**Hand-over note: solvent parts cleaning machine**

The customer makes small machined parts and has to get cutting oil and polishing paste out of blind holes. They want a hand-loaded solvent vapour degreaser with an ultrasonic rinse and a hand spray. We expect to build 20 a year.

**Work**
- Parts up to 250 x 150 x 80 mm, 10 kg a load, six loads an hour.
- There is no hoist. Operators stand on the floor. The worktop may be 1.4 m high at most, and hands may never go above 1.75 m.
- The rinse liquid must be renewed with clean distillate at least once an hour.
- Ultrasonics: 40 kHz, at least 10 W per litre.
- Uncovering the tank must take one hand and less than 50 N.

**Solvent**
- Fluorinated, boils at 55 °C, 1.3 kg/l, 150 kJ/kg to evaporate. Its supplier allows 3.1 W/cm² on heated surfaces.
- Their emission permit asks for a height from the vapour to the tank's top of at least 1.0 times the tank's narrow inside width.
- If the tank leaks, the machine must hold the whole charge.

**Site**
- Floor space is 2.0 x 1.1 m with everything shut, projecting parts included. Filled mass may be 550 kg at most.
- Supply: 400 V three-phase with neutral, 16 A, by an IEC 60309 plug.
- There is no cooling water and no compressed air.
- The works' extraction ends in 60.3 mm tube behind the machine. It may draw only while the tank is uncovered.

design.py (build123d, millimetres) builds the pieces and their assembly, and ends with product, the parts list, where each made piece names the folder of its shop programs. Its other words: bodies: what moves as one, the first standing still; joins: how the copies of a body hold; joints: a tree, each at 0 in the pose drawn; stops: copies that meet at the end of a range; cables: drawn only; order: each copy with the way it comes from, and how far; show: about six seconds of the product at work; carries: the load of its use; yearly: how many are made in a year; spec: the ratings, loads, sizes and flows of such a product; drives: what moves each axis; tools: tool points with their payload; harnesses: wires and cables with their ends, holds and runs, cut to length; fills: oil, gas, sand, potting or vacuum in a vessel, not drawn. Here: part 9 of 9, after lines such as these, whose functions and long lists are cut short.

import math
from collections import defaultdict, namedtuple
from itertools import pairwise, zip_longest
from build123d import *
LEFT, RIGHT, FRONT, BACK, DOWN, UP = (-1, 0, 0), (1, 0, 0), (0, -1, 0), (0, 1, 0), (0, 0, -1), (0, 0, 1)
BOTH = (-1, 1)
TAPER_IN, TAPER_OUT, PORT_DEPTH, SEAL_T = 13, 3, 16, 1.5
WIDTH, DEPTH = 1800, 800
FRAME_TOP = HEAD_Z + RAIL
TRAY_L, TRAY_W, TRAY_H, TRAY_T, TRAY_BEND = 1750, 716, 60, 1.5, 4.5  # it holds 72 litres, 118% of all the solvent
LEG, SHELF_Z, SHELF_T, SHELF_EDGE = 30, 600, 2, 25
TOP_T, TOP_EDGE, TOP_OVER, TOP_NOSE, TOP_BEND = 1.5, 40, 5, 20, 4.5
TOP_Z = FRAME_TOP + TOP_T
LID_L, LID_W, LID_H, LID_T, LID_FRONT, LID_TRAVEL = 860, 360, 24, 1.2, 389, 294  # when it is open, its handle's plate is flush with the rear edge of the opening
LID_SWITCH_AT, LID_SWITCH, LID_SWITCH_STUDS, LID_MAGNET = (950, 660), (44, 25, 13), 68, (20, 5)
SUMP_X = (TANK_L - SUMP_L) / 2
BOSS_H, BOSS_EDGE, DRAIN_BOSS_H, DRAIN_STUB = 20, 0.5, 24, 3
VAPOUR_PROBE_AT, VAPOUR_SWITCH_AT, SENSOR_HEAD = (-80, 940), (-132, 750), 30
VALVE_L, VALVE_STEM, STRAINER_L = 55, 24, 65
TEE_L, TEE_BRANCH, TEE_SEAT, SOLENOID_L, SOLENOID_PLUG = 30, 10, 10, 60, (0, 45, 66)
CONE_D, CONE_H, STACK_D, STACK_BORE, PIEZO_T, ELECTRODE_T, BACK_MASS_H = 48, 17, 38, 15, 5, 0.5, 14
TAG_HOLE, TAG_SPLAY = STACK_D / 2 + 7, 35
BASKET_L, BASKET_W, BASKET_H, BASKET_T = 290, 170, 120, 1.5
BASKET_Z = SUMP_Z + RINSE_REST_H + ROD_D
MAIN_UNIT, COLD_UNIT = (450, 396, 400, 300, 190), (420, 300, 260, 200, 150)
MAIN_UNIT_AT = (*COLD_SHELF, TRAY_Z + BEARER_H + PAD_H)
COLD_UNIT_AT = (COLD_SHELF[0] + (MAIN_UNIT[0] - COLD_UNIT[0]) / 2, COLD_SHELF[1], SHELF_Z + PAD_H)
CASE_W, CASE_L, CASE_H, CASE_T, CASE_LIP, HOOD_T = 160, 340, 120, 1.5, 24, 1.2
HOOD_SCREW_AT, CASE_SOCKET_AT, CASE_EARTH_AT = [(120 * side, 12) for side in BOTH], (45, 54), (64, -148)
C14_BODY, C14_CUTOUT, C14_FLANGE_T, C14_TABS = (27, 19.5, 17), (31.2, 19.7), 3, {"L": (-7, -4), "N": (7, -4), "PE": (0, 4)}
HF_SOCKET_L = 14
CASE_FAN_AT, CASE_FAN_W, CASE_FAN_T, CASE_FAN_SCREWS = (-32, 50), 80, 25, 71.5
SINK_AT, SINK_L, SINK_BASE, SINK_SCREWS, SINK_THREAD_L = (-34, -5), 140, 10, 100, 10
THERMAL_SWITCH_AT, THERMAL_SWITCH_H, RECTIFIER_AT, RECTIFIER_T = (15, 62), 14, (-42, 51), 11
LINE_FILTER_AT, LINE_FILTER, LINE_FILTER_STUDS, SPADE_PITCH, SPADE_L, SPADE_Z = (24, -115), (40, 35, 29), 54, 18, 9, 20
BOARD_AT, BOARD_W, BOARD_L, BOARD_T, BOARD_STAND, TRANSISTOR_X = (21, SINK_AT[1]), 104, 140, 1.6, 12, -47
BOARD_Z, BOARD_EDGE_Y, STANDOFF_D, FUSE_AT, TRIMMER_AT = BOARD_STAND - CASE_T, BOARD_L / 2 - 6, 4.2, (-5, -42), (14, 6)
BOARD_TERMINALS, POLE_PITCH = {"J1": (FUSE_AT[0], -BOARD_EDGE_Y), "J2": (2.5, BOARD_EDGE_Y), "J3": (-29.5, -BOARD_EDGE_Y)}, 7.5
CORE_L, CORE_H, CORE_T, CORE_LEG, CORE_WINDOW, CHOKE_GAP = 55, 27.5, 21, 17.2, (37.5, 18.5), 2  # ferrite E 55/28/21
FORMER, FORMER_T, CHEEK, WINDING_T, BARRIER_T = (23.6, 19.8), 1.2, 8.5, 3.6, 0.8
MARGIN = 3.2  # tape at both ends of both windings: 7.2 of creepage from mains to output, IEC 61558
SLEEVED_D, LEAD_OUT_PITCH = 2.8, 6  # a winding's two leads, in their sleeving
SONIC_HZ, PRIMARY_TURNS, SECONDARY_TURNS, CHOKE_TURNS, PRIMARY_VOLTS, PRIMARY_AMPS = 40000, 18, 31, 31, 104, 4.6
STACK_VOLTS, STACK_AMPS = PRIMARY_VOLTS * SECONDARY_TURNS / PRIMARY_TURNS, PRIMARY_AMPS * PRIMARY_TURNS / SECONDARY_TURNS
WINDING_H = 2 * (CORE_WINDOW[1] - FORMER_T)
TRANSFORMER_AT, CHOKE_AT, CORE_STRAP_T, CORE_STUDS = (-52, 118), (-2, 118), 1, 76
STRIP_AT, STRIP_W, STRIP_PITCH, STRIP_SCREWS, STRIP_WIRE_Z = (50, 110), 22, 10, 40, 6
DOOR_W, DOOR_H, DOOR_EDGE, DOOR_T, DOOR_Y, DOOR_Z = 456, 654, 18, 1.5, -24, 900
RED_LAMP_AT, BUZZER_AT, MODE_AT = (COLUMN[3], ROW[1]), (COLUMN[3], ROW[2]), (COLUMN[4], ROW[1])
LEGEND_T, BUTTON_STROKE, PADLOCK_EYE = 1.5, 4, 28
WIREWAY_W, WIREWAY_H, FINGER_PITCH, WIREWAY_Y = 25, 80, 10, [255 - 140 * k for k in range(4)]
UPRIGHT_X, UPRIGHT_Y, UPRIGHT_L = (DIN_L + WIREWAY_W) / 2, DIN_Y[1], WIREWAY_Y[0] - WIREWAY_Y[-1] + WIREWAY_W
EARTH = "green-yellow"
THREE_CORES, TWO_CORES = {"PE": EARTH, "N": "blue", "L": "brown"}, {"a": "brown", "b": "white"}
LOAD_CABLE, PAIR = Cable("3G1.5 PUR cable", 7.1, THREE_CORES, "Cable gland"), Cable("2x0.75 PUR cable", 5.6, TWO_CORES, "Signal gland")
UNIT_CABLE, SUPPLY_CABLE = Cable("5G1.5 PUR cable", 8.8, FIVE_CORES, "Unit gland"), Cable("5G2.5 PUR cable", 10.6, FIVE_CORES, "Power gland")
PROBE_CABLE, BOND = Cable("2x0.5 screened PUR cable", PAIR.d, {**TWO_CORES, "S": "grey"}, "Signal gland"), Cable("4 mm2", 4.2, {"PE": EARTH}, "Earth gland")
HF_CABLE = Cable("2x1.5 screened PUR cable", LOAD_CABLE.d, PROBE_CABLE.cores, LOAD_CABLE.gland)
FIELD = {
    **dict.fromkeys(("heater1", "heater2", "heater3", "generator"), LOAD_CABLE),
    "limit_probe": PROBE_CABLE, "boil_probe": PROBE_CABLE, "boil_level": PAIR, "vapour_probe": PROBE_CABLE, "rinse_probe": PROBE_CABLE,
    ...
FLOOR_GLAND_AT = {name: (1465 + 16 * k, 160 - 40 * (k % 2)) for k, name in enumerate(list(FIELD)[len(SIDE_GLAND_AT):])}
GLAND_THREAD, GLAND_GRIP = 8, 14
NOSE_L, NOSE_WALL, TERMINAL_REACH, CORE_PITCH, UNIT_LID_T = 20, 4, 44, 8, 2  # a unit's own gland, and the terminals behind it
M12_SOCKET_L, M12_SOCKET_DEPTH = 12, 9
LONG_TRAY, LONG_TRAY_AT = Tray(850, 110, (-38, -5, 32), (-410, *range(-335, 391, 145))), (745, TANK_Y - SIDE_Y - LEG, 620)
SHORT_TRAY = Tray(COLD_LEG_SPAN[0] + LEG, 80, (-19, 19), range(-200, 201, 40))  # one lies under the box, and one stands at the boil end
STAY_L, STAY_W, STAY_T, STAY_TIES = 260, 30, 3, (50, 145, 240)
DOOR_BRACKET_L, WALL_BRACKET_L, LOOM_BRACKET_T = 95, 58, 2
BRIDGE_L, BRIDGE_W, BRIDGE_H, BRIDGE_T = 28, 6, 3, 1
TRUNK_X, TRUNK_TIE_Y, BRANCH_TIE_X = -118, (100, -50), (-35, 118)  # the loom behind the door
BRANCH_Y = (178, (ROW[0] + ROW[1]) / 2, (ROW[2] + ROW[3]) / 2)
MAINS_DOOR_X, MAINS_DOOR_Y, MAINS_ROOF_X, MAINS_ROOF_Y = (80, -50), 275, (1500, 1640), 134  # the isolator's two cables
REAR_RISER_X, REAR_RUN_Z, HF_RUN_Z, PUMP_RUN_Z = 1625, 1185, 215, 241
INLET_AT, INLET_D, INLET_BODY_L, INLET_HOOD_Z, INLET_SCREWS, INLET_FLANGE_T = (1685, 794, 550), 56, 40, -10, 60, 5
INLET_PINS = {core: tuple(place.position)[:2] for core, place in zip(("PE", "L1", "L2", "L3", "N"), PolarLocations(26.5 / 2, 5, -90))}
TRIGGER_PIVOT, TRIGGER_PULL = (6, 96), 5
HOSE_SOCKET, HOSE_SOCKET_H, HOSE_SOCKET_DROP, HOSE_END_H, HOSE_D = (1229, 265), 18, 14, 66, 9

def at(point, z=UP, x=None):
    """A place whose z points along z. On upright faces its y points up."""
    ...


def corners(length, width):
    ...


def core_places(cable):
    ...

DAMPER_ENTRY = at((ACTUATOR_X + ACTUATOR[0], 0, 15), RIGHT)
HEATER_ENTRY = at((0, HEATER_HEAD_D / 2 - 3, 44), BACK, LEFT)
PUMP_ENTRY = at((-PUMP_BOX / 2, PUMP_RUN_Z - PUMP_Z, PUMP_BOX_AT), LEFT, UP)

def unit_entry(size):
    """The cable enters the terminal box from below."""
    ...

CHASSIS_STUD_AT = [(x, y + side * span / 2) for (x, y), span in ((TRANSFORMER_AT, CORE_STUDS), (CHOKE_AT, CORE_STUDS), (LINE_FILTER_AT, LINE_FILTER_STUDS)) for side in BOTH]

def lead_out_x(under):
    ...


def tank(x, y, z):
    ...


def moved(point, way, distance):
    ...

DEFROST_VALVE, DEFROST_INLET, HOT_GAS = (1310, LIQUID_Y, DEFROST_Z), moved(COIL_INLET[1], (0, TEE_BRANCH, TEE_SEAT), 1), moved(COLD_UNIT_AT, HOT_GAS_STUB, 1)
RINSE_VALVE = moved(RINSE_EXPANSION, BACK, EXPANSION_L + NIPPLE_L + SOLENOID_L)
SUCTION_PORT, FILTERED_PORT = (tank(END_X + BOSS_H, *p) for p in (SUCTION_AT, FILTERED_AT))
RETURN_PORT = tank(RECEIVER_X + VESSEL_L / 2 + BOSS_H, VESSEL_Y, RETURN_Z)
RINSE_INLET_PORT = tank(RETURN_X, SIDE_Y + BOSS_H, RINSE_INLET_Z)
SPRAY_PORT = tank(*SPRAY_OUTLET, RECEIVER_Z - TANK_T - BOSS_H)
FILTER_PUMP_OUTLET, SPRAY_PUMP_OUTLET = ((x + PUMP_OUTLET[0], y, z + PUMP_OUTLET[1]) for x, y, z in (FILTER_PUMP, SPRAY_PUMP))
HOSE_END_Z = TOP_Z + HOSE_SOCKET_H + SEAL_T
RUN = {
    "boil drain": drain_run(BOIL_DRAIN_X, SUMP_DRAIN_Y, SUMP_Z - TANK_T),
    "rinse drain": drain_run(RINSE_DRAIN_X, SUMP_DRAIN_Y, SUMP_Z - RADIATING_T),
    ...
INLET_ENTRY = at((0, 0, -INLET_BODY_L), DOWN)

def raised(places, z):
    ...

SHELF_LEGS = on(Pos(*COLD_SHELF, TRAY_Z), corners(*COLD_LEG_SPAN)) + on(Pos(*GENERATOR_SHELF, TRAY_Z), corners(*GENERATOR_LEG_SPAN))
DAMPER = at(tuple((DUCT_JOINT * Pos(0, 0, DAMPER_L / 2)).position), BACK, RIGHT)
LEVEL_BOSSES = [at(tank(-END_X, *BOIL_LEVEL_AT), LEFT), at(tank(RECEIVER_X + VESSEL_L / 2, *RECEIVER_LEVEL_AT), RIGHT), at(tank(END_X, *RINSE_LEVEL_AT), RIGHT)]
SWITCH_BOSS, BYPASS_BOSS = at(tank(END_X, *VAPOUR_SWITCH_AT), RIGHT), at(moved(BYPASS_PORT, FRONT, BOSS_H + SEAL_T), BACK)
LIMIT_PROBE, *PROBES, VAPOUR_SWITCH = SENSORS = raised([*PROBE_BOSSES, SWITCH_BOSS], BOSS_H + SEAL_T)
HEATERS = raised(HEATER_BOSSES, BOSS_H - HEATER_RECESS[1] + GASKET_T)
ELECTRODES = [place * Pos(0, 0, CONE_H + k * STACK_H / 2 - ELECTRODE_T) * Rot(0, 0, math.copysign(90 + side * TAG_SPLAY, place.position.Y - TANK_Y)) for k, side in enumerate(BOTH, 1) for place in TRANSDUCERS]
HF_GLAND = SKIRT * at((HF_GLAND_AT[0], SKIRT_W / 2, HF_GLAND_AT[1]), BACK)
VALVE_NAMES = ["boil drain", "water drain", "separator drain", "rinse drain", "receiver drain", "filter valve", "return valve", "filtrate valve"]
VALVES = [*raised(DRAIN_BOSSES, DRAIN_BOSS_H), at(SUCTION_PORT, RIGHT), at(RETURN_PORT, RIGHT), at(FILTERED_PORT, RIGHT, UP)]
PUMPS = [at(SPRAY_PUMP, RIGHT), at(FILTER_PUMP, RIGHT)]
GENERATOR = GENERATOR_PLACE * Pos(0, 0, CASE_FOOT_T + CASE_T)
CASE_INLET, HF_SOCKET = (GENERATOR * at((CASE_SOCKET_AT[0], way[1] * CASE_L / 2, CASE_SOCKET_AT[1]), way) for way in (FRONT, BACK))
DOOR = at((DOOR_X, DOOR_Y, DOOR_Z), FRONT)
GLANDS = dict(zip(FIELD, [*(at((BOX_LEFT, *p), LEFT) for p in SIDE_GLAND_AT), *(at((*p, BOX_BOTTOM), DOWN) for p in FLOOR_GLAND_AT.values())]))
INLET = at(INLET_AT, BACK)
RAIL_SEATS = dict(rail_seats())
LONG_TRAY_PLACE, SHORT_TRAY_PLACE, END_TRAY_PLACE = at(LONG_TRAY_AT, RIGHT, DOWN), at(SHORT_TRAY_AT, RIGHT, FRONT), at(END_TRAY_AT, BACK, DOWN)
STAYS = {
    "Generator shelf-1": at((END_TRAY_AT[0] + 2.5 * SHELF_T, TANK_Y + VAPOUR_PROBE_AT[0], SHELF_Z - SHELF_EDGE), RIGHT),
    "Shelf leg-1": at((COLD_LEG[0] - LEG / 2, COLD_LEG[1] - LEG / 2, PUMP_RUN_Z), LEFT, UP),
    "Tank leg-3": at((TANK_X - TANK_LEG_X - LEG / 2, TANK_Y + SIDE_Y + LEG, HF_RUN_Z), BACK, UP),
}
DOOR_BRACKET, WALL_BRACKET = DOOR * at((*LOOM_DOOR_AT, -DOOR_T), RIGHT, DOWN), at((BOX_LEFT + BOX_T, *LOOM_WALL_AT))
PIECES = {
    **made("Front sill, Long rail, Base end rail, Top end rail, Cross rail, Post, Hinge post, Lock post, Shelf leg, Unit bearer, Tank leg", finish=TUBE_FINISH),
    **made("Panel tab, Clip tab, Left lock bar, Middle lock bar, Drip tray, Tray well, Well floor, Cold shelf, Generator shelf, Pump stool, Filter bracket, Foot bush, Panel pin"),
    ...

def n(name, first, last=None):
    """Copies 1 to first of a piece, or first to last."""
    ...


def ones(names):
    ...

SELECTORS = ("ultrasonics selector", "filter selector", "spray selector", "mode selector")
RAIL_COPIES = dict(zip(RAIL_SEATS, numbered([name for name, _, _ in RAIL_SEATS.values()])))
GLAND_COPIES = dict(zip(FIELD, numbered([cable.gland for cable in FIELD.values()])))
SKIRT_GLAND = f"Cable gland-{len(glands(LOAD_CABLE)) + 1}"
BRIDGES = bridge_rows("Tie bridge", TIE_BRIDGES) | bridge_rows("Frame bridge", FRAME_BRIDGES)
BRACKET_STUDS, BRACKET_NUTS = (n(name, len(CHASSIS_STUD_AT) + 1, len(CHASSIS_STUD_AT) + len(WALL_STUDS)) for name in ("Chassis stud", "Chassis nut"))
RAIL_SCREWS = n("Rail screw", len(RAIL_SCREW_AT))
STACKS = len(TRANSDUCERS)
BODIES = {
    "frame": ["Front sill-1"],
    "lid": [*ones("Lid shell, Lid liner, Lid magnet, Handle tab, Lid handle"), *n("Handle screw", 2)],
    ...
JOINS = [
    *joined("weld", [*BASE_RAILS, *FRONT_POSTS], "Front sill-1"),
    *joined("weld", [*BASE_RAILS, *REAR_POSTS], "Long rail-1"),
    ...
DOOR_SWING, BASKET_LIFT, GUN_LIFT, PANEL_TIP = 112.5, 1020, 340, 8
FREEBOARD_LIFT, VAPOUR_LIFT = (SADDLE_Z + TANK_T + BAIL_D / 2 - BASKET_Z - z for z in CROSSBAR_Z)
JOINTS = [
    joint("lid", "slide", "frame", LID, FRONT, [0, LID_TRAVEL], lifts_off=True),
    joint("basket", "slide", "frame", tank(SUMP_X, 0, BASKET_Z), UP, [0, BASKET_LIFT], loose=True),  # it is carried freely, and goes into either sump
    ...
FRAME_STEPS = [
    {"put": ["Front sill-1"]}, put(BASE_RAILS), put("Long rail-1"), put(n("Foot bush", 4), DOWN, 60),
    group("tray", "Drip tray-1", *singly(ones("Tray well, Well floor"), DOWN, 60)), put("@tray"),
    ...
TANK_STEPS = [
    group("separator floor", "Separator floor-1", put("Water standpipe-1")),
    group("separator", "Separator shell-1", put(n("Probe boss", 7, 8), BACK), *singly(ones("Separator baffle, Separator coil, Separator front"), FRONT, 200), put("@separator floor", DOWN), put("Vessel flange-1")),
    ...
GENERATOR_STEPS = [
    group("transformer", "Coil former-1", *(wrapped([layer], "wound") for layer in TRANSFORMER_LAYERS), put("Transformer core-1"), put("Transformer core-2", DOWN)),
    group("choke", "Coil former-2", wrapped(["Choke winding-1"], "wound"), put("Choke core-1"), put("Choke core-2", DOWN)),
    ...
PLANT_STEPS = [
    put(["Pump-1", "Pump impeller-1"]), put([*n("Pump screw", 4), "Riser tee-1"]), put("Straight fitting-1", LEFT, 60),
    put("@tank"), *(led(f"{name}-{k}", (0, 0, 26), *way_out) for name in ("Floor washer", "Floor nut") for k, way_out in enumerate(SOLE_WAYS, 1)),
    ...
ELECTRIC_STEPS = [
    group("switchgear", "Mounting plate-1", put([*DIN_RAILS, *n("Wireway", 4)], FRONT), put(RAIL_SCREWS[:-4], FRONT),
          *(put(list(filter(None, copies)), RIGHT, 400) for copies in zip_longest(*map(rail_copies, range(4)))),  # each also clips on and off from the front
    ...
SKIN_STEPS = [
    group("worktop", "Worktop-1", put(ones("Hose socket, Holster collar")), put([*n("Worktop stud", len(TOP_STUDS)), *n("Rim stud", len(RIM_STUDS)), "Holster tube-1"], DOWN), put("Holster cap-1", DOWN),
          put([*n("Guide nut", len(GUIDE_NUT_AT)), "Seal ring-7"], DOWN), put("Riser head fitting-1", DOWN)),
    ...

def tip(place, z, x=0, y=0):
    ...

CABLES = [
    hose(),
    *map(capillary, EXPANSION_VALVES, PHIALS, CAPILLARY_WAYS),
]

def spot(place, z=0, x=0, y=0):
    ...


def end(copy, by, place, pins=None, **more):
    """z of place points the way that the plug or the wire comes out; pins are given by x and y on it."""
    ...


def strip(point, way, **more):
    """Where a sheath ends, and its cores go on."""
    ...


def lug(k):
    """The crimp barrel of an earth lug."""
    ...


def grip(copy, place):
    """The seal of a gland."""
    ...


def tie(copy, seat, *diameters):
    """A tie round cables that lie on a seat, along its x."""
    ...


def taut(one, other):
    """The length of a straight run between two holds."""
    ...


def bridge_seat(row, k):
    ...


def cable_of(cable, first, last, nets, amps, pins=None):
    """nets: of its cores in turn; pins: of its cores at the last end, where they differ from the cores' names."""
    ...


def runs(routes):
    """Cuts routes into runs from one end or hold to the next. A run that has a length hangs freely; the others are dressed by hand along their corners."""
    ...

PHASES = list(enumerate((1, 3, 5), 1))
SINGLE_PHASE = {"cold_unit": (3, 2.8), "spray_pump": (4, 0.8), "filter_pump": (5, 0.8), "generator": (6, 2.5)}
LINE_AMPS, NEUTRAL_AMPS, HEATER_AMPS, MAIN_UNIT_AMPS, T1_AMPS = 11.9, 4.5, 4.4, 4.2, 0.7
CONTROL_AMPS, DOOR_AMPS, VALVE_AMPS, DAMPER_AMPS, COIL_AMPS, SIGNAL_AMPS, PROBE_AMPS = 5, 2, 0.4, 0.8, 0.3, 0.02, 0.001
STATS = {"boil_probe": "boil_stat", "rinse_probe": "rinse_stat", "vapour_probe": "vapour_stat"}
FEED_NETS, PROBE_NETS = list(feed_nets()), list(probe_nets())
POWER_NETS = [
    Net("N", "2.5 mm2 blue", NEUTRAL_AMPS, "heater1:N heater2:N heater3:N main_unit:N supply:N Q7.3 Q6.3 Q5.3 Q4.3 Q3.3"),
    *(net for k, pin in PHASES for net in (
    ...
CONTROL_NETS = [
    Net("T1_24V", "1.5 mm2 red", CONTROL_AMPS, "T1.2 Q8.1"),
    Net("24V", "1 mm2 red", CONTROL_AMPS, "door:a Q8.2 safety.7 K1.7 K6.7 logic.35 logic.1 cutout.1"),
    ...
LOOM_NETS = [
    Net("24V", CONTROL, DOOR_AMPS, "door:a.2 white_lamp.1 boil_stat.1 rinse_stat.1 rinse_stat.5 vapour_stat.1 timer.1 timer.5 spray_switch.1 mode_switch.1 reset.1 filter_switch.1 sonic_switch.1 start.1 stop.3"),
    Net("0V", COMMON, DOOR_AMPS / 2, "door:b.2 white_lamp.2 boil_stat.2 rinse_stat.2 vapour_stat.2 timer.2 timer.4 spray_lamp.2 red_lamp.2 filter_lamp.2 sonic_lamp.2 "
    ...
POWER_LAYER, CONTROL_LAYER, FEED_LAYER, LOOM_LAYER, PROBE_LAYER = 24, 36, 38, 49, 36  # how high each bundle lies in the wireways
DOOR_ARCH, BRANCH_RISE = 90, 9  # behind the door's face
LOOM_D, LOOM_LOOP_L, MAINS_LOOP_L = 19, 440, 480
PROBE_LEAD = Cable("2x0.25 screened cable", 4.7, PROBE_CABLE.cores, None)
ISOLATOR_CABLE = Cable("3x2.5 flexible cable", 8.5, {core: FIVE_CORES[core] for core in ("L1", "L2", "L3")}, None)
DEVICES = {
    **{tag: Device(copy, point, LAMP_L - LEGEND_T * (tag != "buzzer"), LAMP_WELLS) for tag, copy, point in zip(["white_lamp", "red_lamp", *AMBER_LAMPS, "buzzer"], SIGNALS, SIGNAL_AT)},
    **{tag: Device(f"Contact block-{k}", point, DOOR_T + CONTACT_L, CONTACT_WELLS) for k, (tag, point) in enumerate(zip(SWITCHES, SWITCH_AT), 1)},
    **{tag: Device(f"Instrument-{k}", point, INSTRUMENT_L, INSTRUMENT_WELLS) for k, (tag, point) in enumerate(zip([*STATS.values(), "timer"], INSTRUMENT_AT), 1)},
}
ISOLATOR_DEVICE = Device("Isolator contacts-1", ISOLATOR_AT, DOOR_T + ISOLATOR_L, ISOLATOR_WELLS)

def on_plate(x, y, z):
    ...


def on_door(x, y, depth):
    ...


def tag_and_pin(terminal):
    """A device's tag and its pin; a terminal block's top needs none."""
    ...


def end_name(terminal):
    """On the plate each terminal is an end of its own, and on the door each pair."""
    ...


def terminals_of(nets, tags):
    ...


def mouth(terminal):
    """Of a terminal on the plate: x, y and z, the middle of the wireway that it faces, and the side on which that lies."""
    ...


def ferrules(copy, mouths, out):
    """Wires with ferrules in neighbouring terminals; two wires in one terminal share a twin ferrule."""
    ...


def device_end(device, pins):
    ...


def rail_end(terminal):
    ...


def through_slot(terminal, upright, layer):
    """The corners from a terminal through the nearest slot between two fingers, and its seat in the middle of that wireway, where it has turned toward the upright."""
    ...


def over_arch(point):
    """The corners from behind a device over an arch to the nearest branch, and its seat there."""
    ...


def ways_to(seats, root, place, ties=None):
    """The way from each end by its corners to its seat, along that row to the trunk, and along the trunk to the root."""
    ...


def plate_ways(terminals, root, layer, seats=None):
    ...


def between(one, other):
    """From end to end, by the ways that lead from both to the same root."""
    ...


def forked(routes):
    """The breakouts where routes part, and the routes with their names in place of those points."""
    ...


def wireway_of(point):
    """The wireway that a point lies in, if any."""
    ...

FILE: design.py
def box_harness(name, nets, ways, ends=None, holds=None, cables=(), cover=None):
    """Each wire and cable goes from end to end by the ways. cover is that of the loop at the hinge.
    The plate is wired on the bench; what goes on to the door is tied and connected once that is hung, and stands open."""
    links = [(net, a, b) for net in nets for a, b in pairwise(net.chain.split())]
    pairs = [*((end_name(a), end_name(b)) for _, a, b in links), *((cable["from"], cable["to"]) for cable in cables)]
    forks, routes = forked([between(ways[a], ways[b]) for a, b in pairs])
    ends, holds, laid = {**{end_name(terminal): rail_end(terminal) for terminal in terminals_of(nets, RAIL_SEATS)}, **(ends or {})}, {**(holds or {}), **forks}, runs(routes)
    for stop in [*ends.values(), *holds.values()]:
        if "tie" in stop or stop.get("on") in BODIES["door"]:
            stop["after"] = "Hinge pin-2" if stop.get("on", stop.get("tie")) in BODIES["door"] else BRACKET_NUTS[-1]
    for run in laid:
        points = [Vector((ends | holds)[step]["at"] if isinstance(step, str) else step) for step in run["via"] if not isinstance(step, int)]
        a, b = max(pairwise(points), key=lambda pair: math.dist(*pair))
        if run["via"][1] in (LOOM_LOOP_L, MAINS_LOOP_L):
            run["cover"] = cover
        elif math.dist(a, b) > 100 and wireway_of((a + b) / 2):
            run["in"] = wireway_of((a + b) / 2)
    return {"name": name, "after": RAIL_SCREWS[-1], "ends": ends, "holds": holds, "runs": laid, "cables": list(cables),
            "wires": [[net.name, *(f"{end_name(terminal)}.{tag_and_pin(terminal)[1]}" for terminal in pair), net.wire, net.amps] for net, *pair in links]}


def plate_harness(name, nets, upright, layer):
    return box_harness(name, nets, plate_ways(terminals_of(nets, RAIL_SEATS), (upright, WIREWAY_Y[0]), layer))


def door_loom():
    """It leaves the door at its bracket, hangs in a loop beside the hinge, and enters the left upright from below."""
    terminals = terminals_of(LOOM_NETS + PROBE_NETS, DEVICES)
    ends = {end_name(terminal): device_end(DEVICES[tag_and_pin(terminal)[0]], [tag_and_pin(other)[1] for other in terminals if end_name(other) == end_name(terminal)]) for terminal in terminals}
    door_seats, plate_seats, cores = {name: over_arch(device["at"]) for name, device in ends.items()}, {}, {}
    for probe, stat in STATS.items():
        arch, (x, y) = door_seats.pop(f"{stat}/3")
        gap, level = through_slot(f"{probe}:a", -UPRIGHT_X, PROBE_LAYER)[1]
        ends |= {f"{probe}_door": strip(on_door(x, y, DOOR_ARCH - 30), BACK, body="door"), f"{probe}_box": strip(on_plate(gap - FINGER_PITCH, level, PROBE_LAYER), RIGHT)}
        door_seats[f"{probe}_door"] = [on_door(x, y, BRANCH_RISE)], (x - 30, y)
        plate_seats[f"{probe}_box"] = [on_plate(gap - 25, level, PROBE_LAYER)], (gap - 50, level)
        cores[f"{stat}/3"] = [f"{stat}/3", *arch, f"{probe}_door"]
        for terminal in (f"{probe}:{core}" for core in PROBE_LEAD.cores):
            steps, seat = through_slot(terminal, -UPRIGHT_X, PROBE_LAYER)
            cores[end_name(terminal)] = [end_name(terminal), *steps, on_plate(*seat, PROBE_LAYER), f"{probe}_box"]
    ends["door"], door_seats["door"] = lug(4), ([], (TRUNK_X, BRANCH_Y[0]))

    ties = {(x, y): f"branch{k}" for k, (y, x) in enumerate((y, x) for y in BRANCH_Y for x in BRANCH_TIE_X)} | {(TRUNK_X, y): f"trunk{k}" for k, y in enumerate(TRUNK_TIE_Y)}
    holds = {f"{row}{k}": tie(*bridge_seat(row, k), 2 * (BRANCH_RISE - DOOR_T - BRIDGE_H)) for row in ("branch", "trunk") for k in range(len(BRIDGES[row]))}
    holds["door tie"] = tie("Door loom bracket-1", DOOR_BRACKET * at((DOOR_BRACKET_L - STAY_W / 2, 0, LOOM_BRACKET_T), UP, FRONT), LOOM_D)
    holds["wall tie"] = tie("Wall loom bracket-1", WALL_BRACKET * at((WALL_BRACKET_L - STAY_W / 2, 0, LOOM_BRACKET_T), UP, BACK), LOOM_D)
    foot = on_plate(-UPRIGHT_X, WIREWAY_Y[-1], LOOM_LAYER)
    loop = [(*holds["door tie"]["at"][:2], DOOR_Z + BRANCH_Y[0]), "door tie", LOOM_LOOP_L, "wall tie", (*foot[:2], holds["wall tie"]["at"][2]), foot]
    ways = {name: [*way, *loop] for name, way in ways_to(door_seats, (TRUNK_X, BRANCH_Y[0]), lambda x, y: on_door(x, y, BRANCH_RISE), ties).items()}
    ways |= plate_ways(terminals_of(LOOM_NETS, RAIL_SEATS), (-UPRIGHT_X, WIREWAY_Y[-1]), LOOM_LAYER, plate_seats) | cores
    cables = [cable_of(PROBE_LEAD, f"{probe}_box", f"{probe}_door", [f"{probe}_{core}".upper() for core in PROBE_LEAD.cores], PROBE_AMPS) for probe in STATS]
    return box_harness("Door loom", LOOM_NETS + PROBE_NETS, ways, ends, holds, cables, "grey spiral")


def isolator_harness():
    """Two cables cross the hinge in one loop under the roof: the orange one from the supply's terminals, which stays live, and the black one to the breakers."""
    d, arch = ISOLATOR_CABLE.d, ISOLATOR_DEVICE.depth + 35
    holds = {f"{row}{k}": tie(*bridge_seat(row, k), d, d) for row in ("mains", "roof") for k in range(2)}
    depth, x = holds["mains0"]["at"][1] - DOOR_Y, MAINS_DOOR_X[0] + 34
    loop = ["mains0", taut(holds["mains0"], holds["mains1"]), "mains1", MAINS_LOOP_L, "roof0", taut(holds["roof0"], holds["roof1"]), "roof1"]
    ends, ways = {}, {}
    for name, tag, pins, side, level, length in (("live", "Q0_in", (1, 3, 5), 1, WIREWAY_Y[-1], 90), ("feed", "Q0_out", (2, 4, 6), -1, WIREWAY_Y[0], 90)):
        layer, y, door, box = FEED_LAYER + side * d / 2, MAINS_DOOR_Y + side * d / 2, f"{name}_door", f"{name}_box"
        ends |= {tag: device_end(ISOLATOR_DEVICE, pins), door: strip(on_door(x, y, depth), RIGHT, body="door"), box: strip(on_plate(UPRIGHT_X, WIREWAY_Y[0] + 15, layer), DOWN)}
        ways[tag] = [tag, moved(ends[tag]["at"], BACK, 35), on_door(x + 16, y, arch), on_door(x + 16, y, depth), door]
        ways[door], ways[box] = [door, taut(ends[door], holds["mains0"]), *loop, length, box], [box]
        terminals = [terminal for terminal in terminals_of(FEED_NETS, RAIL_SEATS) if mouth(terminal)[1] == level]
        ways |= {key: [*way, box] for key, way in plate_ways(terminals, (UPRIGHT_X, level), layer).items()}
    cables = [cable_of(ISOLATOR_CABLE._replace(kind=f"{ISOLATOR_CABLE.kind}, {colour}"), f"{name}_box", f"{name}_door", [prefix + core for core in ISOLATOR_CABLE.cores], LINE_AMPS)
              for name, colour, prefix in (("live", "orange", ""), ("feed", "black", "Q0_"))]
    return box_harness("Isolator", FEED_NETS, ways, ends, holds, cables, "spiral")


# ---- The cables from the box to the plant
NET_AT = {tag_and_pin(terminal)[0]: net for net in FEED_NETS + POWER_NETS + CONTROL_NETS + LOOM_NETS + PROBE_NETS for terminal in net.chain.split()}
BEFORE_DOOR = "Earth nut-2"  # they are laid when the box, its glands and the earth points are in
NOSE_TAIL = GLAND_GRIP + TERMINAL_REACH - 5  # from a unit's gland to the ferrules
PROBE_PINS, SWITCH_PINS = {"a": 1, "b": 3, "S": 5}, {"a": 1, "b": 4}  # M12, A-coded


def tray_seats(name, copy, place, lanes, ties):
    """By lane and by tie, counted the way that the cables run."""
    way = UP if ties[0] < ties[-1] else DOWN
    return {f"{name}{i}/{j}": (copy, place * at((x, -TRAY_T, z), FRONT, way)) for i, x in enumerate(lanes) for j, z in enumerate(ties)}


def leg_seat(k, face, z):
    """A tie round a shelf's leg."""
    return f"Shelf leg-{k}", at(moved((*tuple(SHELF_LEGS[k - 1].position)[:2], z), face, LEG / 2), face, DOWN)


TIE_SEATS = {
    **tray_seats("long", "Long cable tray-1", LONG_TRAY_PLACE, LONG_TRAY.lanes, LONG_TRAY.ties[::-1]),
    **tray_seats("short", "Short cable tray-1", SHORT_TRAY_PLACE, SHORT_TRAY.lanes, SHORT_TRAY.ties[4::-2]),
    **tray_seats("end", "Short cable tray-2", END_TRAY_PLACE, SHORT_TRAY.lanes, SHORT_TRAY.ties[1::2]),
    **{f"{row}/{k}": bridge_seat(row, k) for row in BRIDGES for k in range(len(BRIDGES[row]))},
    **{f"stay{i}/{j}": (f"Cable stay-{i}", place * at((0, y, STAY_T), UP, BACK)) for i, place in enumerate(STAYS.values(), 1) for j, y in enumerate(STAY_TIES)},
    "unit leg": leg_seat(1, RIGHT, 340), "pump leg": leg_seat(1, LEFT, 380), **{f"generator leg/{k}": leg_seat(8, BACK, z) for k, z in enumerate((440, 295))},
}


def tied(row, first, last):
    """Straight from tie to tie along a row."""
    return [f"{row}/{k}" for k in range(first, last + 1)]


def sensor(copy, place, pins, leaves=None):
    """An M12 plug, angled if leaves says which way the cable goes."""
    return FarEnd(end(copy, "M12 5", place * Pos(0, 0, SENSOR_HEAD), keyed="by the marker sleeve on its cable", **({"exit": leaves} if leaves else {})), pins)


def terminals_in(copy, entry, cable):
    """Through a unit's own gland to the screw terminals behind it."""
    return FarEnd(end(copy, "ferrule", entry * Pos(0, 0, -TERMINAL_REACH), core_places(cable)), nose=grip(copy, entry))


def own_lead(copy, place):
    return FarEnd(end(copy, "lead", place), {"a": 1, "b": 2})


# The far end of each cable, its cores' pins there, and the gland that it passes before
FarEnd = namedtuple("FarEnd", "end pins nose", defaults=(None, None))
LEVEL_SWITCHES = raised(LEVEL_BOSSES, BOSS_H)
FAR_ENDS = {
    **{f"heater{k}": terminals_in(f"Immersion heater-{k}", place * HEATER_ENTRY, LOAD_CABLE) for k, place in enumerate(HEATERS, 1)},
    **{name: terminals_in(f"Pump-{k}", place * PUMP_ENTRY, LOAD_CABLE) for k, (name, place) in enumerate(zip(("spray_pump", "filter_pump"), PUMPS), 1)},
    "main_unit": terminals_in("Main compressor-1", Pos(MAIN_UNIT_AT) * unit_entry(MAIN_UNIT), UNIT_CABLE),
    "cold_unit": terminals_in("Freeboard compressor-1", Pos(COLD_UNIT_AT) * unit_entry(COLD_UNIT), LOAD_CABLE),
    "supply": FarEnd(end("Supply inlet-1", "ferrule", INLET * at((0, 0, TERMINAL_REACH - INLET_BODY_L), DOWN), {core: (x, -y) for core, (x, y) in INLET_PINS.items()}), nose=grip("Inlet hood-1", INLET * INLET_ENTRY)),
    "generator": FarEnd(end("Generator inlet-1", "C13", CASE_INLET * Pos(0, 0, C14_FLANGE_T), row=RIGHT, exit=UP), {"L": 1, "PE": 2, "N": 3}),
    "limit_probe": sensor("Limit probe-1", LIMIT_PROBE, PROBE_PINS, UP),
    **{name: sensor(f"Temperature probe-{k}", place, PROBE_PINS, leaves) for k, (name, place, leaves) in enumerate(zip(STATS, PROBES, (UP, BACK, DOWN)), 1)},
    **{name: sensor(f"Level switch-{k}", place, SWITCH_PINS, leaves) for k, (name, place, leaves) in enumerate(zip(("boil_level", "receiver_level", "rinse_level"), LEVEL_SWITCHES, (UP, None, FRONT)), 1)},
    "vapour_switch": sensor("Vapour switch-1", VAPOUR_SWITCH, SWITCH_PINS, BACK),
    "lid_switch": FarEnd(end("Lid switch-1", "M12 5", at((*LID_SWITCH_AT, FRAME_TOP - LID_SWITCH[2] - M12_SOCKET_L), DOWN), exit=RIGHT, after="Lid switch-1"), SWITCH_PINS),
    "rinse_valve": own_lead("Rinse valve-1", at(RINSE_VALVE, FRONT) * Pos(SOLENOID_PLUG)), "defrost": own_lead("Defrost valve-1", at(DEFROST_VALVE, RIGHT) * Pos(SOLENOID_PLUG)),
    "damper": own_lead("Damper body-1", DAMPER * DAMPER_ENTRY * Pos(0, 0, NOSE_L)),
    "tank": FarEnd(lug(1), {"PE": 1}), "frame": FarEnd(lug(2), {"PE": 1}),
}


def with_lengths(route, holds):
    """Between two ties that follow each other the cable lies straight."""
    return [step for a, b in pairwise([*route, None]) for step in ([a, taut(holds[a], holds[b])] if a in holds and b in holds else [a])]


def field_harness(name, routes):
    """Each cable's route: its free length from its terminals to its gland in the box, and from there the lengths and ties up to its unit."""
    ties = dict.fromkeys(step for route in routes.values() for step in route if isinstance(step, str))
    holds = {step: tie(*TIE_SEATS[step], *(FIELD[tag].d for tag, route in routes.items() if step in route)) for step in ties}
    ends, laid, cables, wires = {}, [], [], []
    for tag, route in routes.items():
        cable, unit, rail = FIELD[tag], FAR_ENDS[tag], f"{tag}/rail"
        blocks = [f"{tag}:{core}" for core in cable.cores]
        ends[rail] = ferrules(RAIL_COPIES[blocks[len(blocks) // 2]], {core: on_plate(*mouth(f"{block}.2")[0]) for core, block in zip(cable.cores, blocks)}, DOWN)
        ends[tag], holds[f"{tag}/gland"] = unit.end, grip(GLAND_COPIES[tag], GLANDS[tag])
        if unit.nose:
            holds[f"{tag}/nose"] = unit.nose
        tail = [f"{tag}/nose", NOSE_TAIL] if unit.nose else []
        laid.append([rail, route[0], f"{tag}/gland", *with_lengths(route[1:], holds), *tail, tag])
        if cable == BOND:
            wires.append(["PE", f"{rail}.PE", f"{tag}.1", f"{BOND.kind} {EARTH}", 0])
        else:
            nets = [NET_AT[block].name if block in NET_AT else "PE" if block.endswith("PE") else block.replace(":", "_").upper() for block in blocks]
            cables.append(cable_of(cable, rail, tag, nets, FIELD_AMPS.get(tag, PROBE_AMPS if cable == PROBE_CABLE else SIGNAL_AMPS), unit.pins))
    return {"name": name, "after": BEFORE_DOOR, "ends": ends, "holds": holds, "runs": runs(laid), "cables": cables, "wires": wires}


def box_earth():
    corner = on_plate(*mouth("box:PE.2")[0])
    ends = {"rail": rail_end("box:PE.2"), "box": lug(3)}
    return {"name": "Box earth", "after": "Earth nut-3", "ends": ends, "runs": runs([["rail", *((*point[:2], corner[2] - 30) for point in (corner, ends["box"]["at"])), "box"]]),
            "wires": [["PE", "rail.2", "box.1", f"{BOND.kind} {EARTH}", 0]]}


FIELD_AMPS = {**{f"heater{k}": HEATER_AMPS for k, _ in PHASES}, **{load: amps for load, (_, amps) in SINGLE_PHASE.items()}, "main_unit": MAIN_UNIT_AMPS, "supply": LINE_AMPS,
              **dict.fromkeys(("rinse_valve", "defrost"), VALVE_AMPS), **dict.fromkeys(("damper", "lid_switch"), DAMPER_AMPS), "boil_level": COIL_AMPS}
TO_HEATERS, TO_BOIL_END, TO_RINSE_END = [*tied("long1", 0, 6), 180], tied("long2", 0, 6), tied("short1", 1, 2)
DOWN_BOIL_END, ALONG_SHELF = [*TO_BOIL_END, 180], [*TO_RINSE_END, 175, *tied("shelf side", 0, 1)]
OVER_BOX = [(REAR_RISER_X, 170, 515), (REAR_RISER_X, 215, 560), *tied("riser", 0, 3), 180, "back/0", 160, *tied("cross rail", 0, 2)]
ALONG_REAR = [*OVER_BOX, 250, *tied("rear rail", 0, 2)]

FIELD_ROUTES = {
    "Heaters": {
        "heater1": [103, 220, *TO_HEATERS, "end0/0", 230],
        "heater2": [125, 200, *TO_HEATERS, *tied("end0", 0, 1), 235],
        "heater3": [160, 175, *TO_HEATERS, *tied("end0", 0, 2), 235]},
    "Generator cord": {"generator": [200, 165, *tied("long0", 0, 6), 180]},
    "Boil end sensors": {
        "limit_probe": [185, 225, *DOWN_BOIL_END, "end1/0", 195],
        "boil_probe": [200, 195, *DOWN_BOIL_END, "end1/0", 185],
        "boil_level": [225, 170, *DOWN_BOIL_END, *tied("end1", 0, 2), 175],
        "vapour_probe": [250, 160, *TO_BOIL_END, 175, *tied("stay1", 0, 2), 125]},
    "Rinse end": {
        "rinse_probe": [95, 140, *TO_RINSE_END, 235],
        "rinse_level": [105, 185, *TO_RINSE_END, 165],
        "vapour_switch": [90, 165, *TO_RINSE_END, 220, "side/0", 140],
        "receiver_level": [100, 215, *ALONG_SHELF, "shelf side/2", 225],
        "rinse_valve": [90, 195, *ALONG_SHELF, 170],
        "tank": [100, (*FLOOR_GLAND_AT["tank"], 525), (1530, 190, 525), (1480, 225, 499), *TO_RINSE_END, 175]},
    "Spray pump and main unit": {
        "spray_pump": [91, 180, *tied("short0", 0, 2), 200, "pump leg", 165, *tied("stay2", 0, 2), 165],
        "main_unit": [89, 205, *tied("short0", 0, 1), 285, "unit leg", 200]},
    "Freeboard unit": {"cold_unit": [101, 215, *tied("shelf front", 0, 1), 235]},
    "Rear": {
        "defrost": [100, 270, *OVER_BOX, 150],
        "damper": [90, 245, *ALONG_REAR, 240],
        "lid_switch": [105, 270, *ALONG_REAR, 130]},
    "Supply": {"supply": [88, 275, *tied("under shelf", 0, 2), 145]},
    "Filter pump": {"filter_pump": [99, 375]},
    "Frame earth": {"frame": [90, 180]},
}


# ---- The generator's wiring
# The generator filters and rectifies the mains without smoothing it, and its half bridge chops that at 40 kHz: 104 V 4.6 A in the primary of 18 turns.
# The secondary of 31 turns gives 178 V 2.7 A to the stacks, through the choke of 0.28 mH that tunes out their capacitance. Its return is earthed at the tank.
TAG_LINK_L = 115  # from stack to stack in a row


def in_case(x, y, z):
    return spot(GENERATOR, z, x, y)


def case_end(copy, by, point, out, **more):
    return {"on": copy, "by": by, "at": in_case(*point), "out": out, **more}


def generator_harness():
    """Insulated receptacles on the tabs, and ferrules in the terminals; the windings, the fan and the thermal switch come with their leads."""
    (x, z), mains_amps = CASE_SOCKET_AT, SINGLE_PHASE["generator"][1]
    filter_y = {core: LINE_FILTER_AT[1] + side * SPADE_PITCH / 2 for core, side in zip("NL", BOTH)}
    bridge = {pin: (SINK_AT[1] + RECTIFIER_AT[0] + i, RECTIFIER_AT[1] + j) for pin, (i, j) in zip(("L", "minus", "plus", "N"), corners(SPADE_PITCH, SPADE_PITCH))}
    board_x = {ref: BOARD_AT[0] + place[0] - math.copysign(POLE_PITCH / 2, place[1]) for ref, place in BOARD_TERMINALS.items()}
    board_z, strip_z, switch = BOARD_Z + BOARD_T + 7.5, BOARD_Z + STRIP_WIRE_Z, (SINK_AT[1] + THERMAL_SWITCH_AT[0], THERMAL_SWITCH_AT[1])
    primary, secondary, choke = ((u + lead_out_x(under), v) for (u, v), under in ((TRANSFORMER_AT, 0), (TRANSFORMER_AT, WINDING_T + BARRIER_T), (CHOKE_AT, 0)))
    lead_outs = [(name, k, (u, v + side * LEAD_OUT_PITCH / 2)) for name, (u, v) in (("primary", primary), ("secondary", secondary)) for k, side in enumerate(BOTH, 1)]
    top = CORE_H + WINDING_H / 2
    ends = {
        "earth": lug(5), **{ref: {"board": "Generator board-1", "ref": ref} for ref in BOARD_TERMINALS},
        **{f"inlet {core}": case_end("Generator inlet-1", "spade 6.3", (x + i, C14_BODY[2] - CASE_L / 2, z + j), BACK) for core, (i, j) in C14_TABS.items()},
        **{f"{name} {core}": case_end("Line filter-1", "spade 6.3", (LINE_FILTER_AT[0] + way[0] * (LINE_FILTER[0] / 2 + 2), y, SPADE_Z), way)
           for name, way in (("line", RIGHT), ("load", LEFT)) for core, y in filter_y.items()},
        **{f"bridge {pin}": case_end("Bridge rectifier-1", "spade 6.3", (SINK_AT[0] + RECTIFIER_T, *place), RIGHT) for pin, place in bridge.items()},
        "fan": case_end("Generator fan frame-1", "lead", (CASE_FAN_AT[0] + CASE_FAN_W / 2 - 3, CASE_T + CASE_FAN_T - CASE_L / 2, CASE_FAN_AT[1] + 22), BACK, row=UP),
        "switch": case_end("Thermal switch-1", "lead", (SINK_AT[0] + THERMAL_SWITCH_H, *switch), RIGHT, row=BACK, pitch=8),
        **{f"{name} {k}": case_end(f"{name.capitalize()} winding-1", "lead", (*point, top - MARGIN), UP) for name, k, point in lead_outs},
        "choke": case_end("Choke winding-1", "lead", (*choke, top), UP, row=BACK, pitch=LEAD_OUT_PITCH),
        **{name: ferrules("Terminal strip-1", {k + 2: in_case(STRIP_AT[0] + k * STRIP_PITCH, STRIP_AT[1] + way[1] * STRIP_W / 2, strip_z) for k in (-1, 0, 1)}, way)
           for name, way in (("strip in", FRONT), ("strip out", BACK))},
        "socket": case_end("Generator socket-1", "solder", (x, CASE_L / 2 - GLAND_THREAD, z), FRONT, row=RIGHT, pitch=4, fitted_in_place=True),
    }
    forks = {"fan fork": ((-10, -115, 48), UP), "bus fork": ((board_x["J1"], -72, 51), BACK), "in fork": ((STRIP_AT[0], 82, 50), UP), "out fork": ((STRIP_AT[0], 140, 42), UP)}
    forks |= {"primary": ((*primary, top + 14), UP), "secondary": ((*secondary, top + 14), UP)}
    routes = [
        *([f"inlet {core}", (x + C14_TABS[core][0], y, z - 4), (69, y, z - 4), (69, y, SPADE_Z), f"line {core}"] for core, y in filter_y.items()),
        ["inlet PE", (x, -130, z + 4), (24, -130, z + 4), (24, -148, 42), (32, -148, 25), (32, -148, 4), "earth"],
        ["load N", (-24, filter_y["N"], SPADE_Z), (-24, filter_y["N"], 80), (4, bridge["N"][0], 80), (4, *bridge["N"]), "bridge N"],
        ["load L", (-22, filter_y["L"], SPADE_Z), (-22, filter_y["L"], 42), (2, -80, 42), (2, *bridge["L"]), "bridge L"],
        ["fan", (5, -115, 72), (-10, -115, 66), "fan fork"], *(["fan fork", (-18, y, 36), (-18, y, SPADE_Z), f"load {core}"] for core, y in filter_y.items()),
        *([f"bridge {pin}", (board_x["J1"], *bridge[pin]), "bus fork"] for pin in ("plus", "minus")), ["bus fork", (board_x["J1"], -88, 51), (board_x["J1"], -88, board_z), "J1"],
        ["switch", (board_x["J3"], *switch), (board_x["J3"], -20, 72), (board_x["J3"], -90, 72), (board_x["J3"], -90, board_z), "J3"],
        *([f"{name} {k}", (*point, top + 4), name] for name, k, point in lead_outs),
        ["primary", (*primary, 68), (primary[0], 80, 68), (board_x["J2"], 80, 68), (board_x["J2"], 80, board_z), "J2"],
        ["secondary", (*secondary, 76), (STRIP_AT[0], 82, 76), "in fork"], ["choke", (*choke, 66), (STRIP_AT[0] - 10, 90, 66), "in fork"], ["in fork", (STRIP_AT[0], 82, strip_z), "strip in"],
        ["choke", (*choke, 62), (STRIP_AT[0] - 10, 134, 62), "out fork"], ["socket", (x, 146, z), "out fork"], ["out fork", (STRIP_AT[0], 140, strip_z), "strip out"],
    ]
    wires = [
        ["PE", "inlet PE.1", "earth.1", f"2.5 mm2 {EARTH}", 0],
        *(wire for k, core in enumerate("LN", 1) for colour in [THREE_CORES[core]] for wire in (
            [f"GENERATOR_{core}", f"inlet {core}.1", f"line {core}.1", f"1 mm2 {colour}", mains_amps], [f"FILTERED_{core}", f"load {core}.1", f"bridge {core}.1", f"1 mm2 {colour}", mains_amps],
            [f"FILTERED_{core}", f"fan.{k}", f"load {core}.1", f"0.5 mm2 {colour}", 0.03])),
        ["INPUT", "bridge plus.1", "J1.1", "1 mm2 red", mains_amps], ["COM", "bridge minus.1", "J1.2", "1 mm2 black", mains_amps],
        *([net, f"switch.{k}", f"J3.{k}", "0.5 mm2 white silicone", 0.02] for k, net in enumerate(("VCC", "FEED"), 1)),
        *([net, f"primary {k}.1", f"J2.{k}", "1 mm2 yellow silicone", PRIMARY_AMPS] for k, net in enumerate(("MIDDLE", "SWING"), 1)),
        *([net, a, b, f"0.75 mm2 {colour} silicone", round(STACK_AMPS, 1)] for net, a, b, colour in (
            ("SECONDARY", "secondary 1.1", "strip in.1", "orange"), ("SECONDARY", "strip out.1", "choke.1", "orange"), ("HF", "choke.2", "strip in.2", "orange"), ("HF", "strip out.2", "socket.1", "brown"),
            ("HF_RETURN", "secondary 2.1", "strip in.3", "orange"), ("HF_RETURN", "strip out.3", "socket.2", "white"))),
    ]
    return {"name": "Generator", "after": f"Chassis nut-{len(CHASSIS_STUD_AT)}", "ends": ends, "holds": {name: {"at": in_case(*point), "along": way} for name, (point, way) in forks.items()},
            "runs": runs([[step if isinstance(step, str) else in_case(*step) for step in route] for route in routes]), "wires": wires}


def transducer_harness():
    """The lead's cores are soldered to the first stack, and slack links go on from tag to tag, along the rear row and back along the front one. The screen joins the return."""
    amps, order = round(STACK_AMPS, 1), [*range(1, STACKS, 2), *range(STACKS, 0, -2)]
    ties = {step: tie(*TIE_SEATS[step], HF_CABLE.d) for step in [*tied("generator leg", 0, 1), *tied("stay3", 0, 2)]}
    holds = {**{name: {**hold, "after": BEFORE_DOOR} if "leg" in name else hold for name, hold in ties.items()}, "gland": grip(SKIRT_GLAND, HF_GLAND)}
    ends = {"plug": end("Generator socket-1", "M12 power 3", HF_SOCKET * Pos(0, 0, HF_SOCKET_L), exit=DOWN, after=BEFORE_DOOR), "strip": strip(tip(HF_GLAND, -30), FRONT)}
    routes, wires = [with_lengths(["plug", 285, *tied("generator leg", 0, 1), 330, *tied("stay3", 0, 2), 250, "gland", "strip"], holds | {"strip": ends["strip"]})], []
    for layer, (net, core, first, across) in enumerate((("HF", "a", 55, 90), ("HF_RETURN", "b", 100, 90))):
        tags = [f"{net}{k}" for k in order]
        for name, k in zip(tags, order):
            place = ELECTRODES[layer * STACKS + k - 1]
            ends[name] = end(f"Electrode-{layer * STACKS + k}", "solder", place * at((TAG_HOLE + 4, 0, ELECTRODE_T / 2), RIGHT))
        lengths = [first, *(across if abs(a - b) == 1 else TAG_LINK_L for a, b in pairwise(order))]
        routes += [[a, length, b] for (a, b), length in zip(pairwise(["strip", *tags]), lengths)]
        wires += [[net, a, b, f"1.5 mm2 {HF_CABLE.cores[core]}" if k == 0 else f"0.75 mm2 {HF_CABLE.cores[core]} silicone", amps]
                  for k, (a, b) in enumerate(pairwise([f"strip.{core}", *(f"{name}.1" for name in tags)]))]
    cores = [[net, str(pin), joined, HF_CABLE.cores[core], load]
             for pin, (net, core, joined, load) in enumerate((("HF", "a", "a", amps), ("HF_RETURN", "b", "b", amps), ("HF_RETURN", "S", "b", 0)), 1)]
    cable = {"kind": HF_CABLE.kind, "d": HF_CABLE.d, "from": "plug", "to": "strip", "cores": cores}
    return {"name": "Transducers", "after": f"@stack {STACKS}", "ends": ends, "holds": holds, "runs": runs(routes), "cables": [cable], "wires": wires}


HARNESSES = [
    plate_harness("Plate power", POWER_NETS, UPRIGHT_X, POWER_LAYER), plate_harness("Plate control", CONTROL_NETS, -UPRIGHT_X, CONTROL_LAYER), box_earth(),
    *(field_harness(name, routes) for name, routes in FIELD_ROUTES.items()), isolator_harness(), door_loom(), generator_harness(), transducer_harness(),
]

SPINNING = ("spray pump", "filter pump", "main fan", "freeboard fan", "generator fan")

product = {
    "name": "Two-sump solvent vapour degreaser",
    "yearly": 20,
    "pieces": PIECES,
    "bodies": BODIES,
    "joins": JOINS,
    "joints": JOINTS,
    "stops": [{"joint": "lid", "at": 0, "between": ["Lid shell-1", "Stop screw-3"]}, {"joint": "lid", "at": LID_TRAVEL, "between": ["Lid shell-1", "Stop screw-1"]},
              {"joint": "door", "at": DOOR_SWING, "between": ["Hinge door leaf-1", "Hinge post-1"]}, {"joint": "gun", "at": 0, "between": ["Lance-1", "Holster cap-1"]}],
    "drives": [{"joint": "spray pump", "by": ["Pump-1", "Pump impeller-1"], "rated": 0.3, "peak": 0.6, "speed": 2800 * 6, "brake": False},
               {"joint": "filter pump", "by": ["Pump-2", "Pump impeller-2"], "rated": 0.3, "peak": 0.6, "speed": 2800 * 6, "brake": False},
               {"joint": "main fan", "by": ["Main condenser-1", "Main fan-1"], "rated": 0.5, "peak": 0.8, "speed": 1300 * 6, "brake": False},
               {"joint": "freeboard fan", "by": ["Freeboard condenser-1", "Freeboard fan-1"], "rated": 0.12, "peak": 0.2, "speed": 1300 * 6, "brake": False},
               {"joint": "generator fan", "by": ["Generator fan frame-1", "Generator fan-1"], "rated": 0.006, "peak": 0.01, "speed": 2600 * 6, "brake": False},
               {"joint": "damper", "by": ["Damper body-1", "Damper disc-1"], "rated": 0.2, "peak": 0.2, "speed": 450, "brake": False}],
    "tools": [{"on": "Basket-1", "at": list(tank(SUMP_X, 0, BASKET_Z + BASKET_T)), "payload_kg": 10}],
    "carries": [{"on": ["Basket-1"], "newtons": 100}],
    # The fill is a fluorinated cleaning solvent that boils at 55 C, of the refrigerants' family
    "fills": [{"in": copy, "of": "refrigerant", "litres": litres} for copy, litres in zip(ones("Boil sump, Radiating floor, Separator shell, Receiver shell"), (20, 34, 3, 4))],
    "cables": CABLES,
    "harnesses": HARNESSES,
    "order": FRAME_STEPS + TANK_STEPS + GENERATOR_STEPS + PLANT_STEPS + ELECTRIC_STEPS + SKIN_STEPS,
    "show": [{"move": {"door lock 1": 90, "door lock 2": 90, "isolator": 90, "key": 90, "start": BUTTON_STROKE, "damper": 90}, "seconds": 0.4},
             {"move": {"start": 0, "basket": FREEBOARD_LIFT, **dict.fromkeys(SELECTORS[:3], 90), **dict.fromkeys(SPINNING, 720)}, "seconds": 1.2},
             {"move": {"basket": VAPOUR_LIFT, "gun": GUN_LIFT, "trigger": TRIGGER_PULL, **dict.fromkeys(SPINNING, 1260)}, "seconds": 0.9},
             {"move": {"basket": 0, "gun": 0, "trigger": 0, **dict.fromkeys(SPINNING, 1680)}, "seconds": 0.7},
             {"move": {"lid": LID_TRAVEL, "damper": 0, **dict.fromkeys(SPINNING, 2160)}, "seconds": 0.8},
             {"move": {"isolator": 0, "key": 0, "door lock 1": 0, "door lock 2": 0, "left lock": 90, "middle lock": 90, **dict.fromkeys(SELECTORS[:3], 0)}, "seconds": 0.4},
             {"move": {"door": 85, "left panel.turn": PANEL_TIP, "middle panel.turn": PANEL_TIP}, "seconds": 1},
             {"move": {"door": 0, "left panel.turn": 0, "middle panel.turn": 0, "lid": 0}, "seconds": 1}],
    "spec": {
        "size": [WIDTH + 2 * TOP_OVER, None, None],
        "grams": 430000,
        "volts": 400, "watts": 6300,
        "hot": dict.fromkeys(n("Immersion heater", 3), 75),
        "mates": [*([valve, "G1/2 port", list(tip(place, VALVE_L)), list(FRONT)] for valve, place in zip(n("Ball valve", 5), VALVES)),
                  ["Hose socket-1", "G1/4 port", [*HOSE_SOCKET, TOP_Z + HOSE_SOCKET_H], list(UP)],
                  ["Control door-1", "22 hole", list((DOOR * Pos(BUZZER_AT)).position), list(FRONT)]],
        "work": [{"drive": "lid", "by": "hand", "out": "lid", "travel": LID_TRAVEL}],
        "loads": [{"in": coil, "bar": 25} for coil in [*n("Coil half", 4), *ones("Rinse coil, Separator coil")]],
        # Each pump gives 0.8 bar when shut off, and the nozzle 2.2 l/min
        "flows": [{"of": "solvent", "bar": 0.02, "in": list(RUN["condensate"][0]), "out": list(RETURN_PORT), "bore": 10},
                  *({"of": "solvent", "bar": 0.05, "in": list(RUN[name][0]), "out": list(tip(place, VALVE_L - TAPER_IN - 3)), "open": {name: 90}, "shut": {name: 0}, "bore": 10} for name, place in zip(VALVE_NAMES[:5], VALVES)),
                  {"of": "solvent", "bar": 0.02, "in": list(RETURN_PORT), "out": list(RINSE_INLET_PORT), "open": {"return valve": 0}, "shut": {"return valve": 90}, "bore": 8},
                  {"of": "solvent", "bar": 0.8, "in": list(SUCTION_PORT), "out": list(FILTERED_PORT), "open": {"filter valve": 0, "filtrate valve": 0}, "shut": {"filter valve": 90, "filtrate valve": 90}, "bore": 8},
                  {"of": "solvent", "bar": 0.8, "in": list(SPRAY_PORT), "out": [*HOSE_SOCKET, HOSE_END_Z + HOSE_END_H - 3], "bore": 5},
                  {"of": "solvent", "bar": 0.8, "in": list(SPRAY_PUMP_OUTLET), "out": list(BYPASS_BOSS.position), "bore": 1}],
    },
}
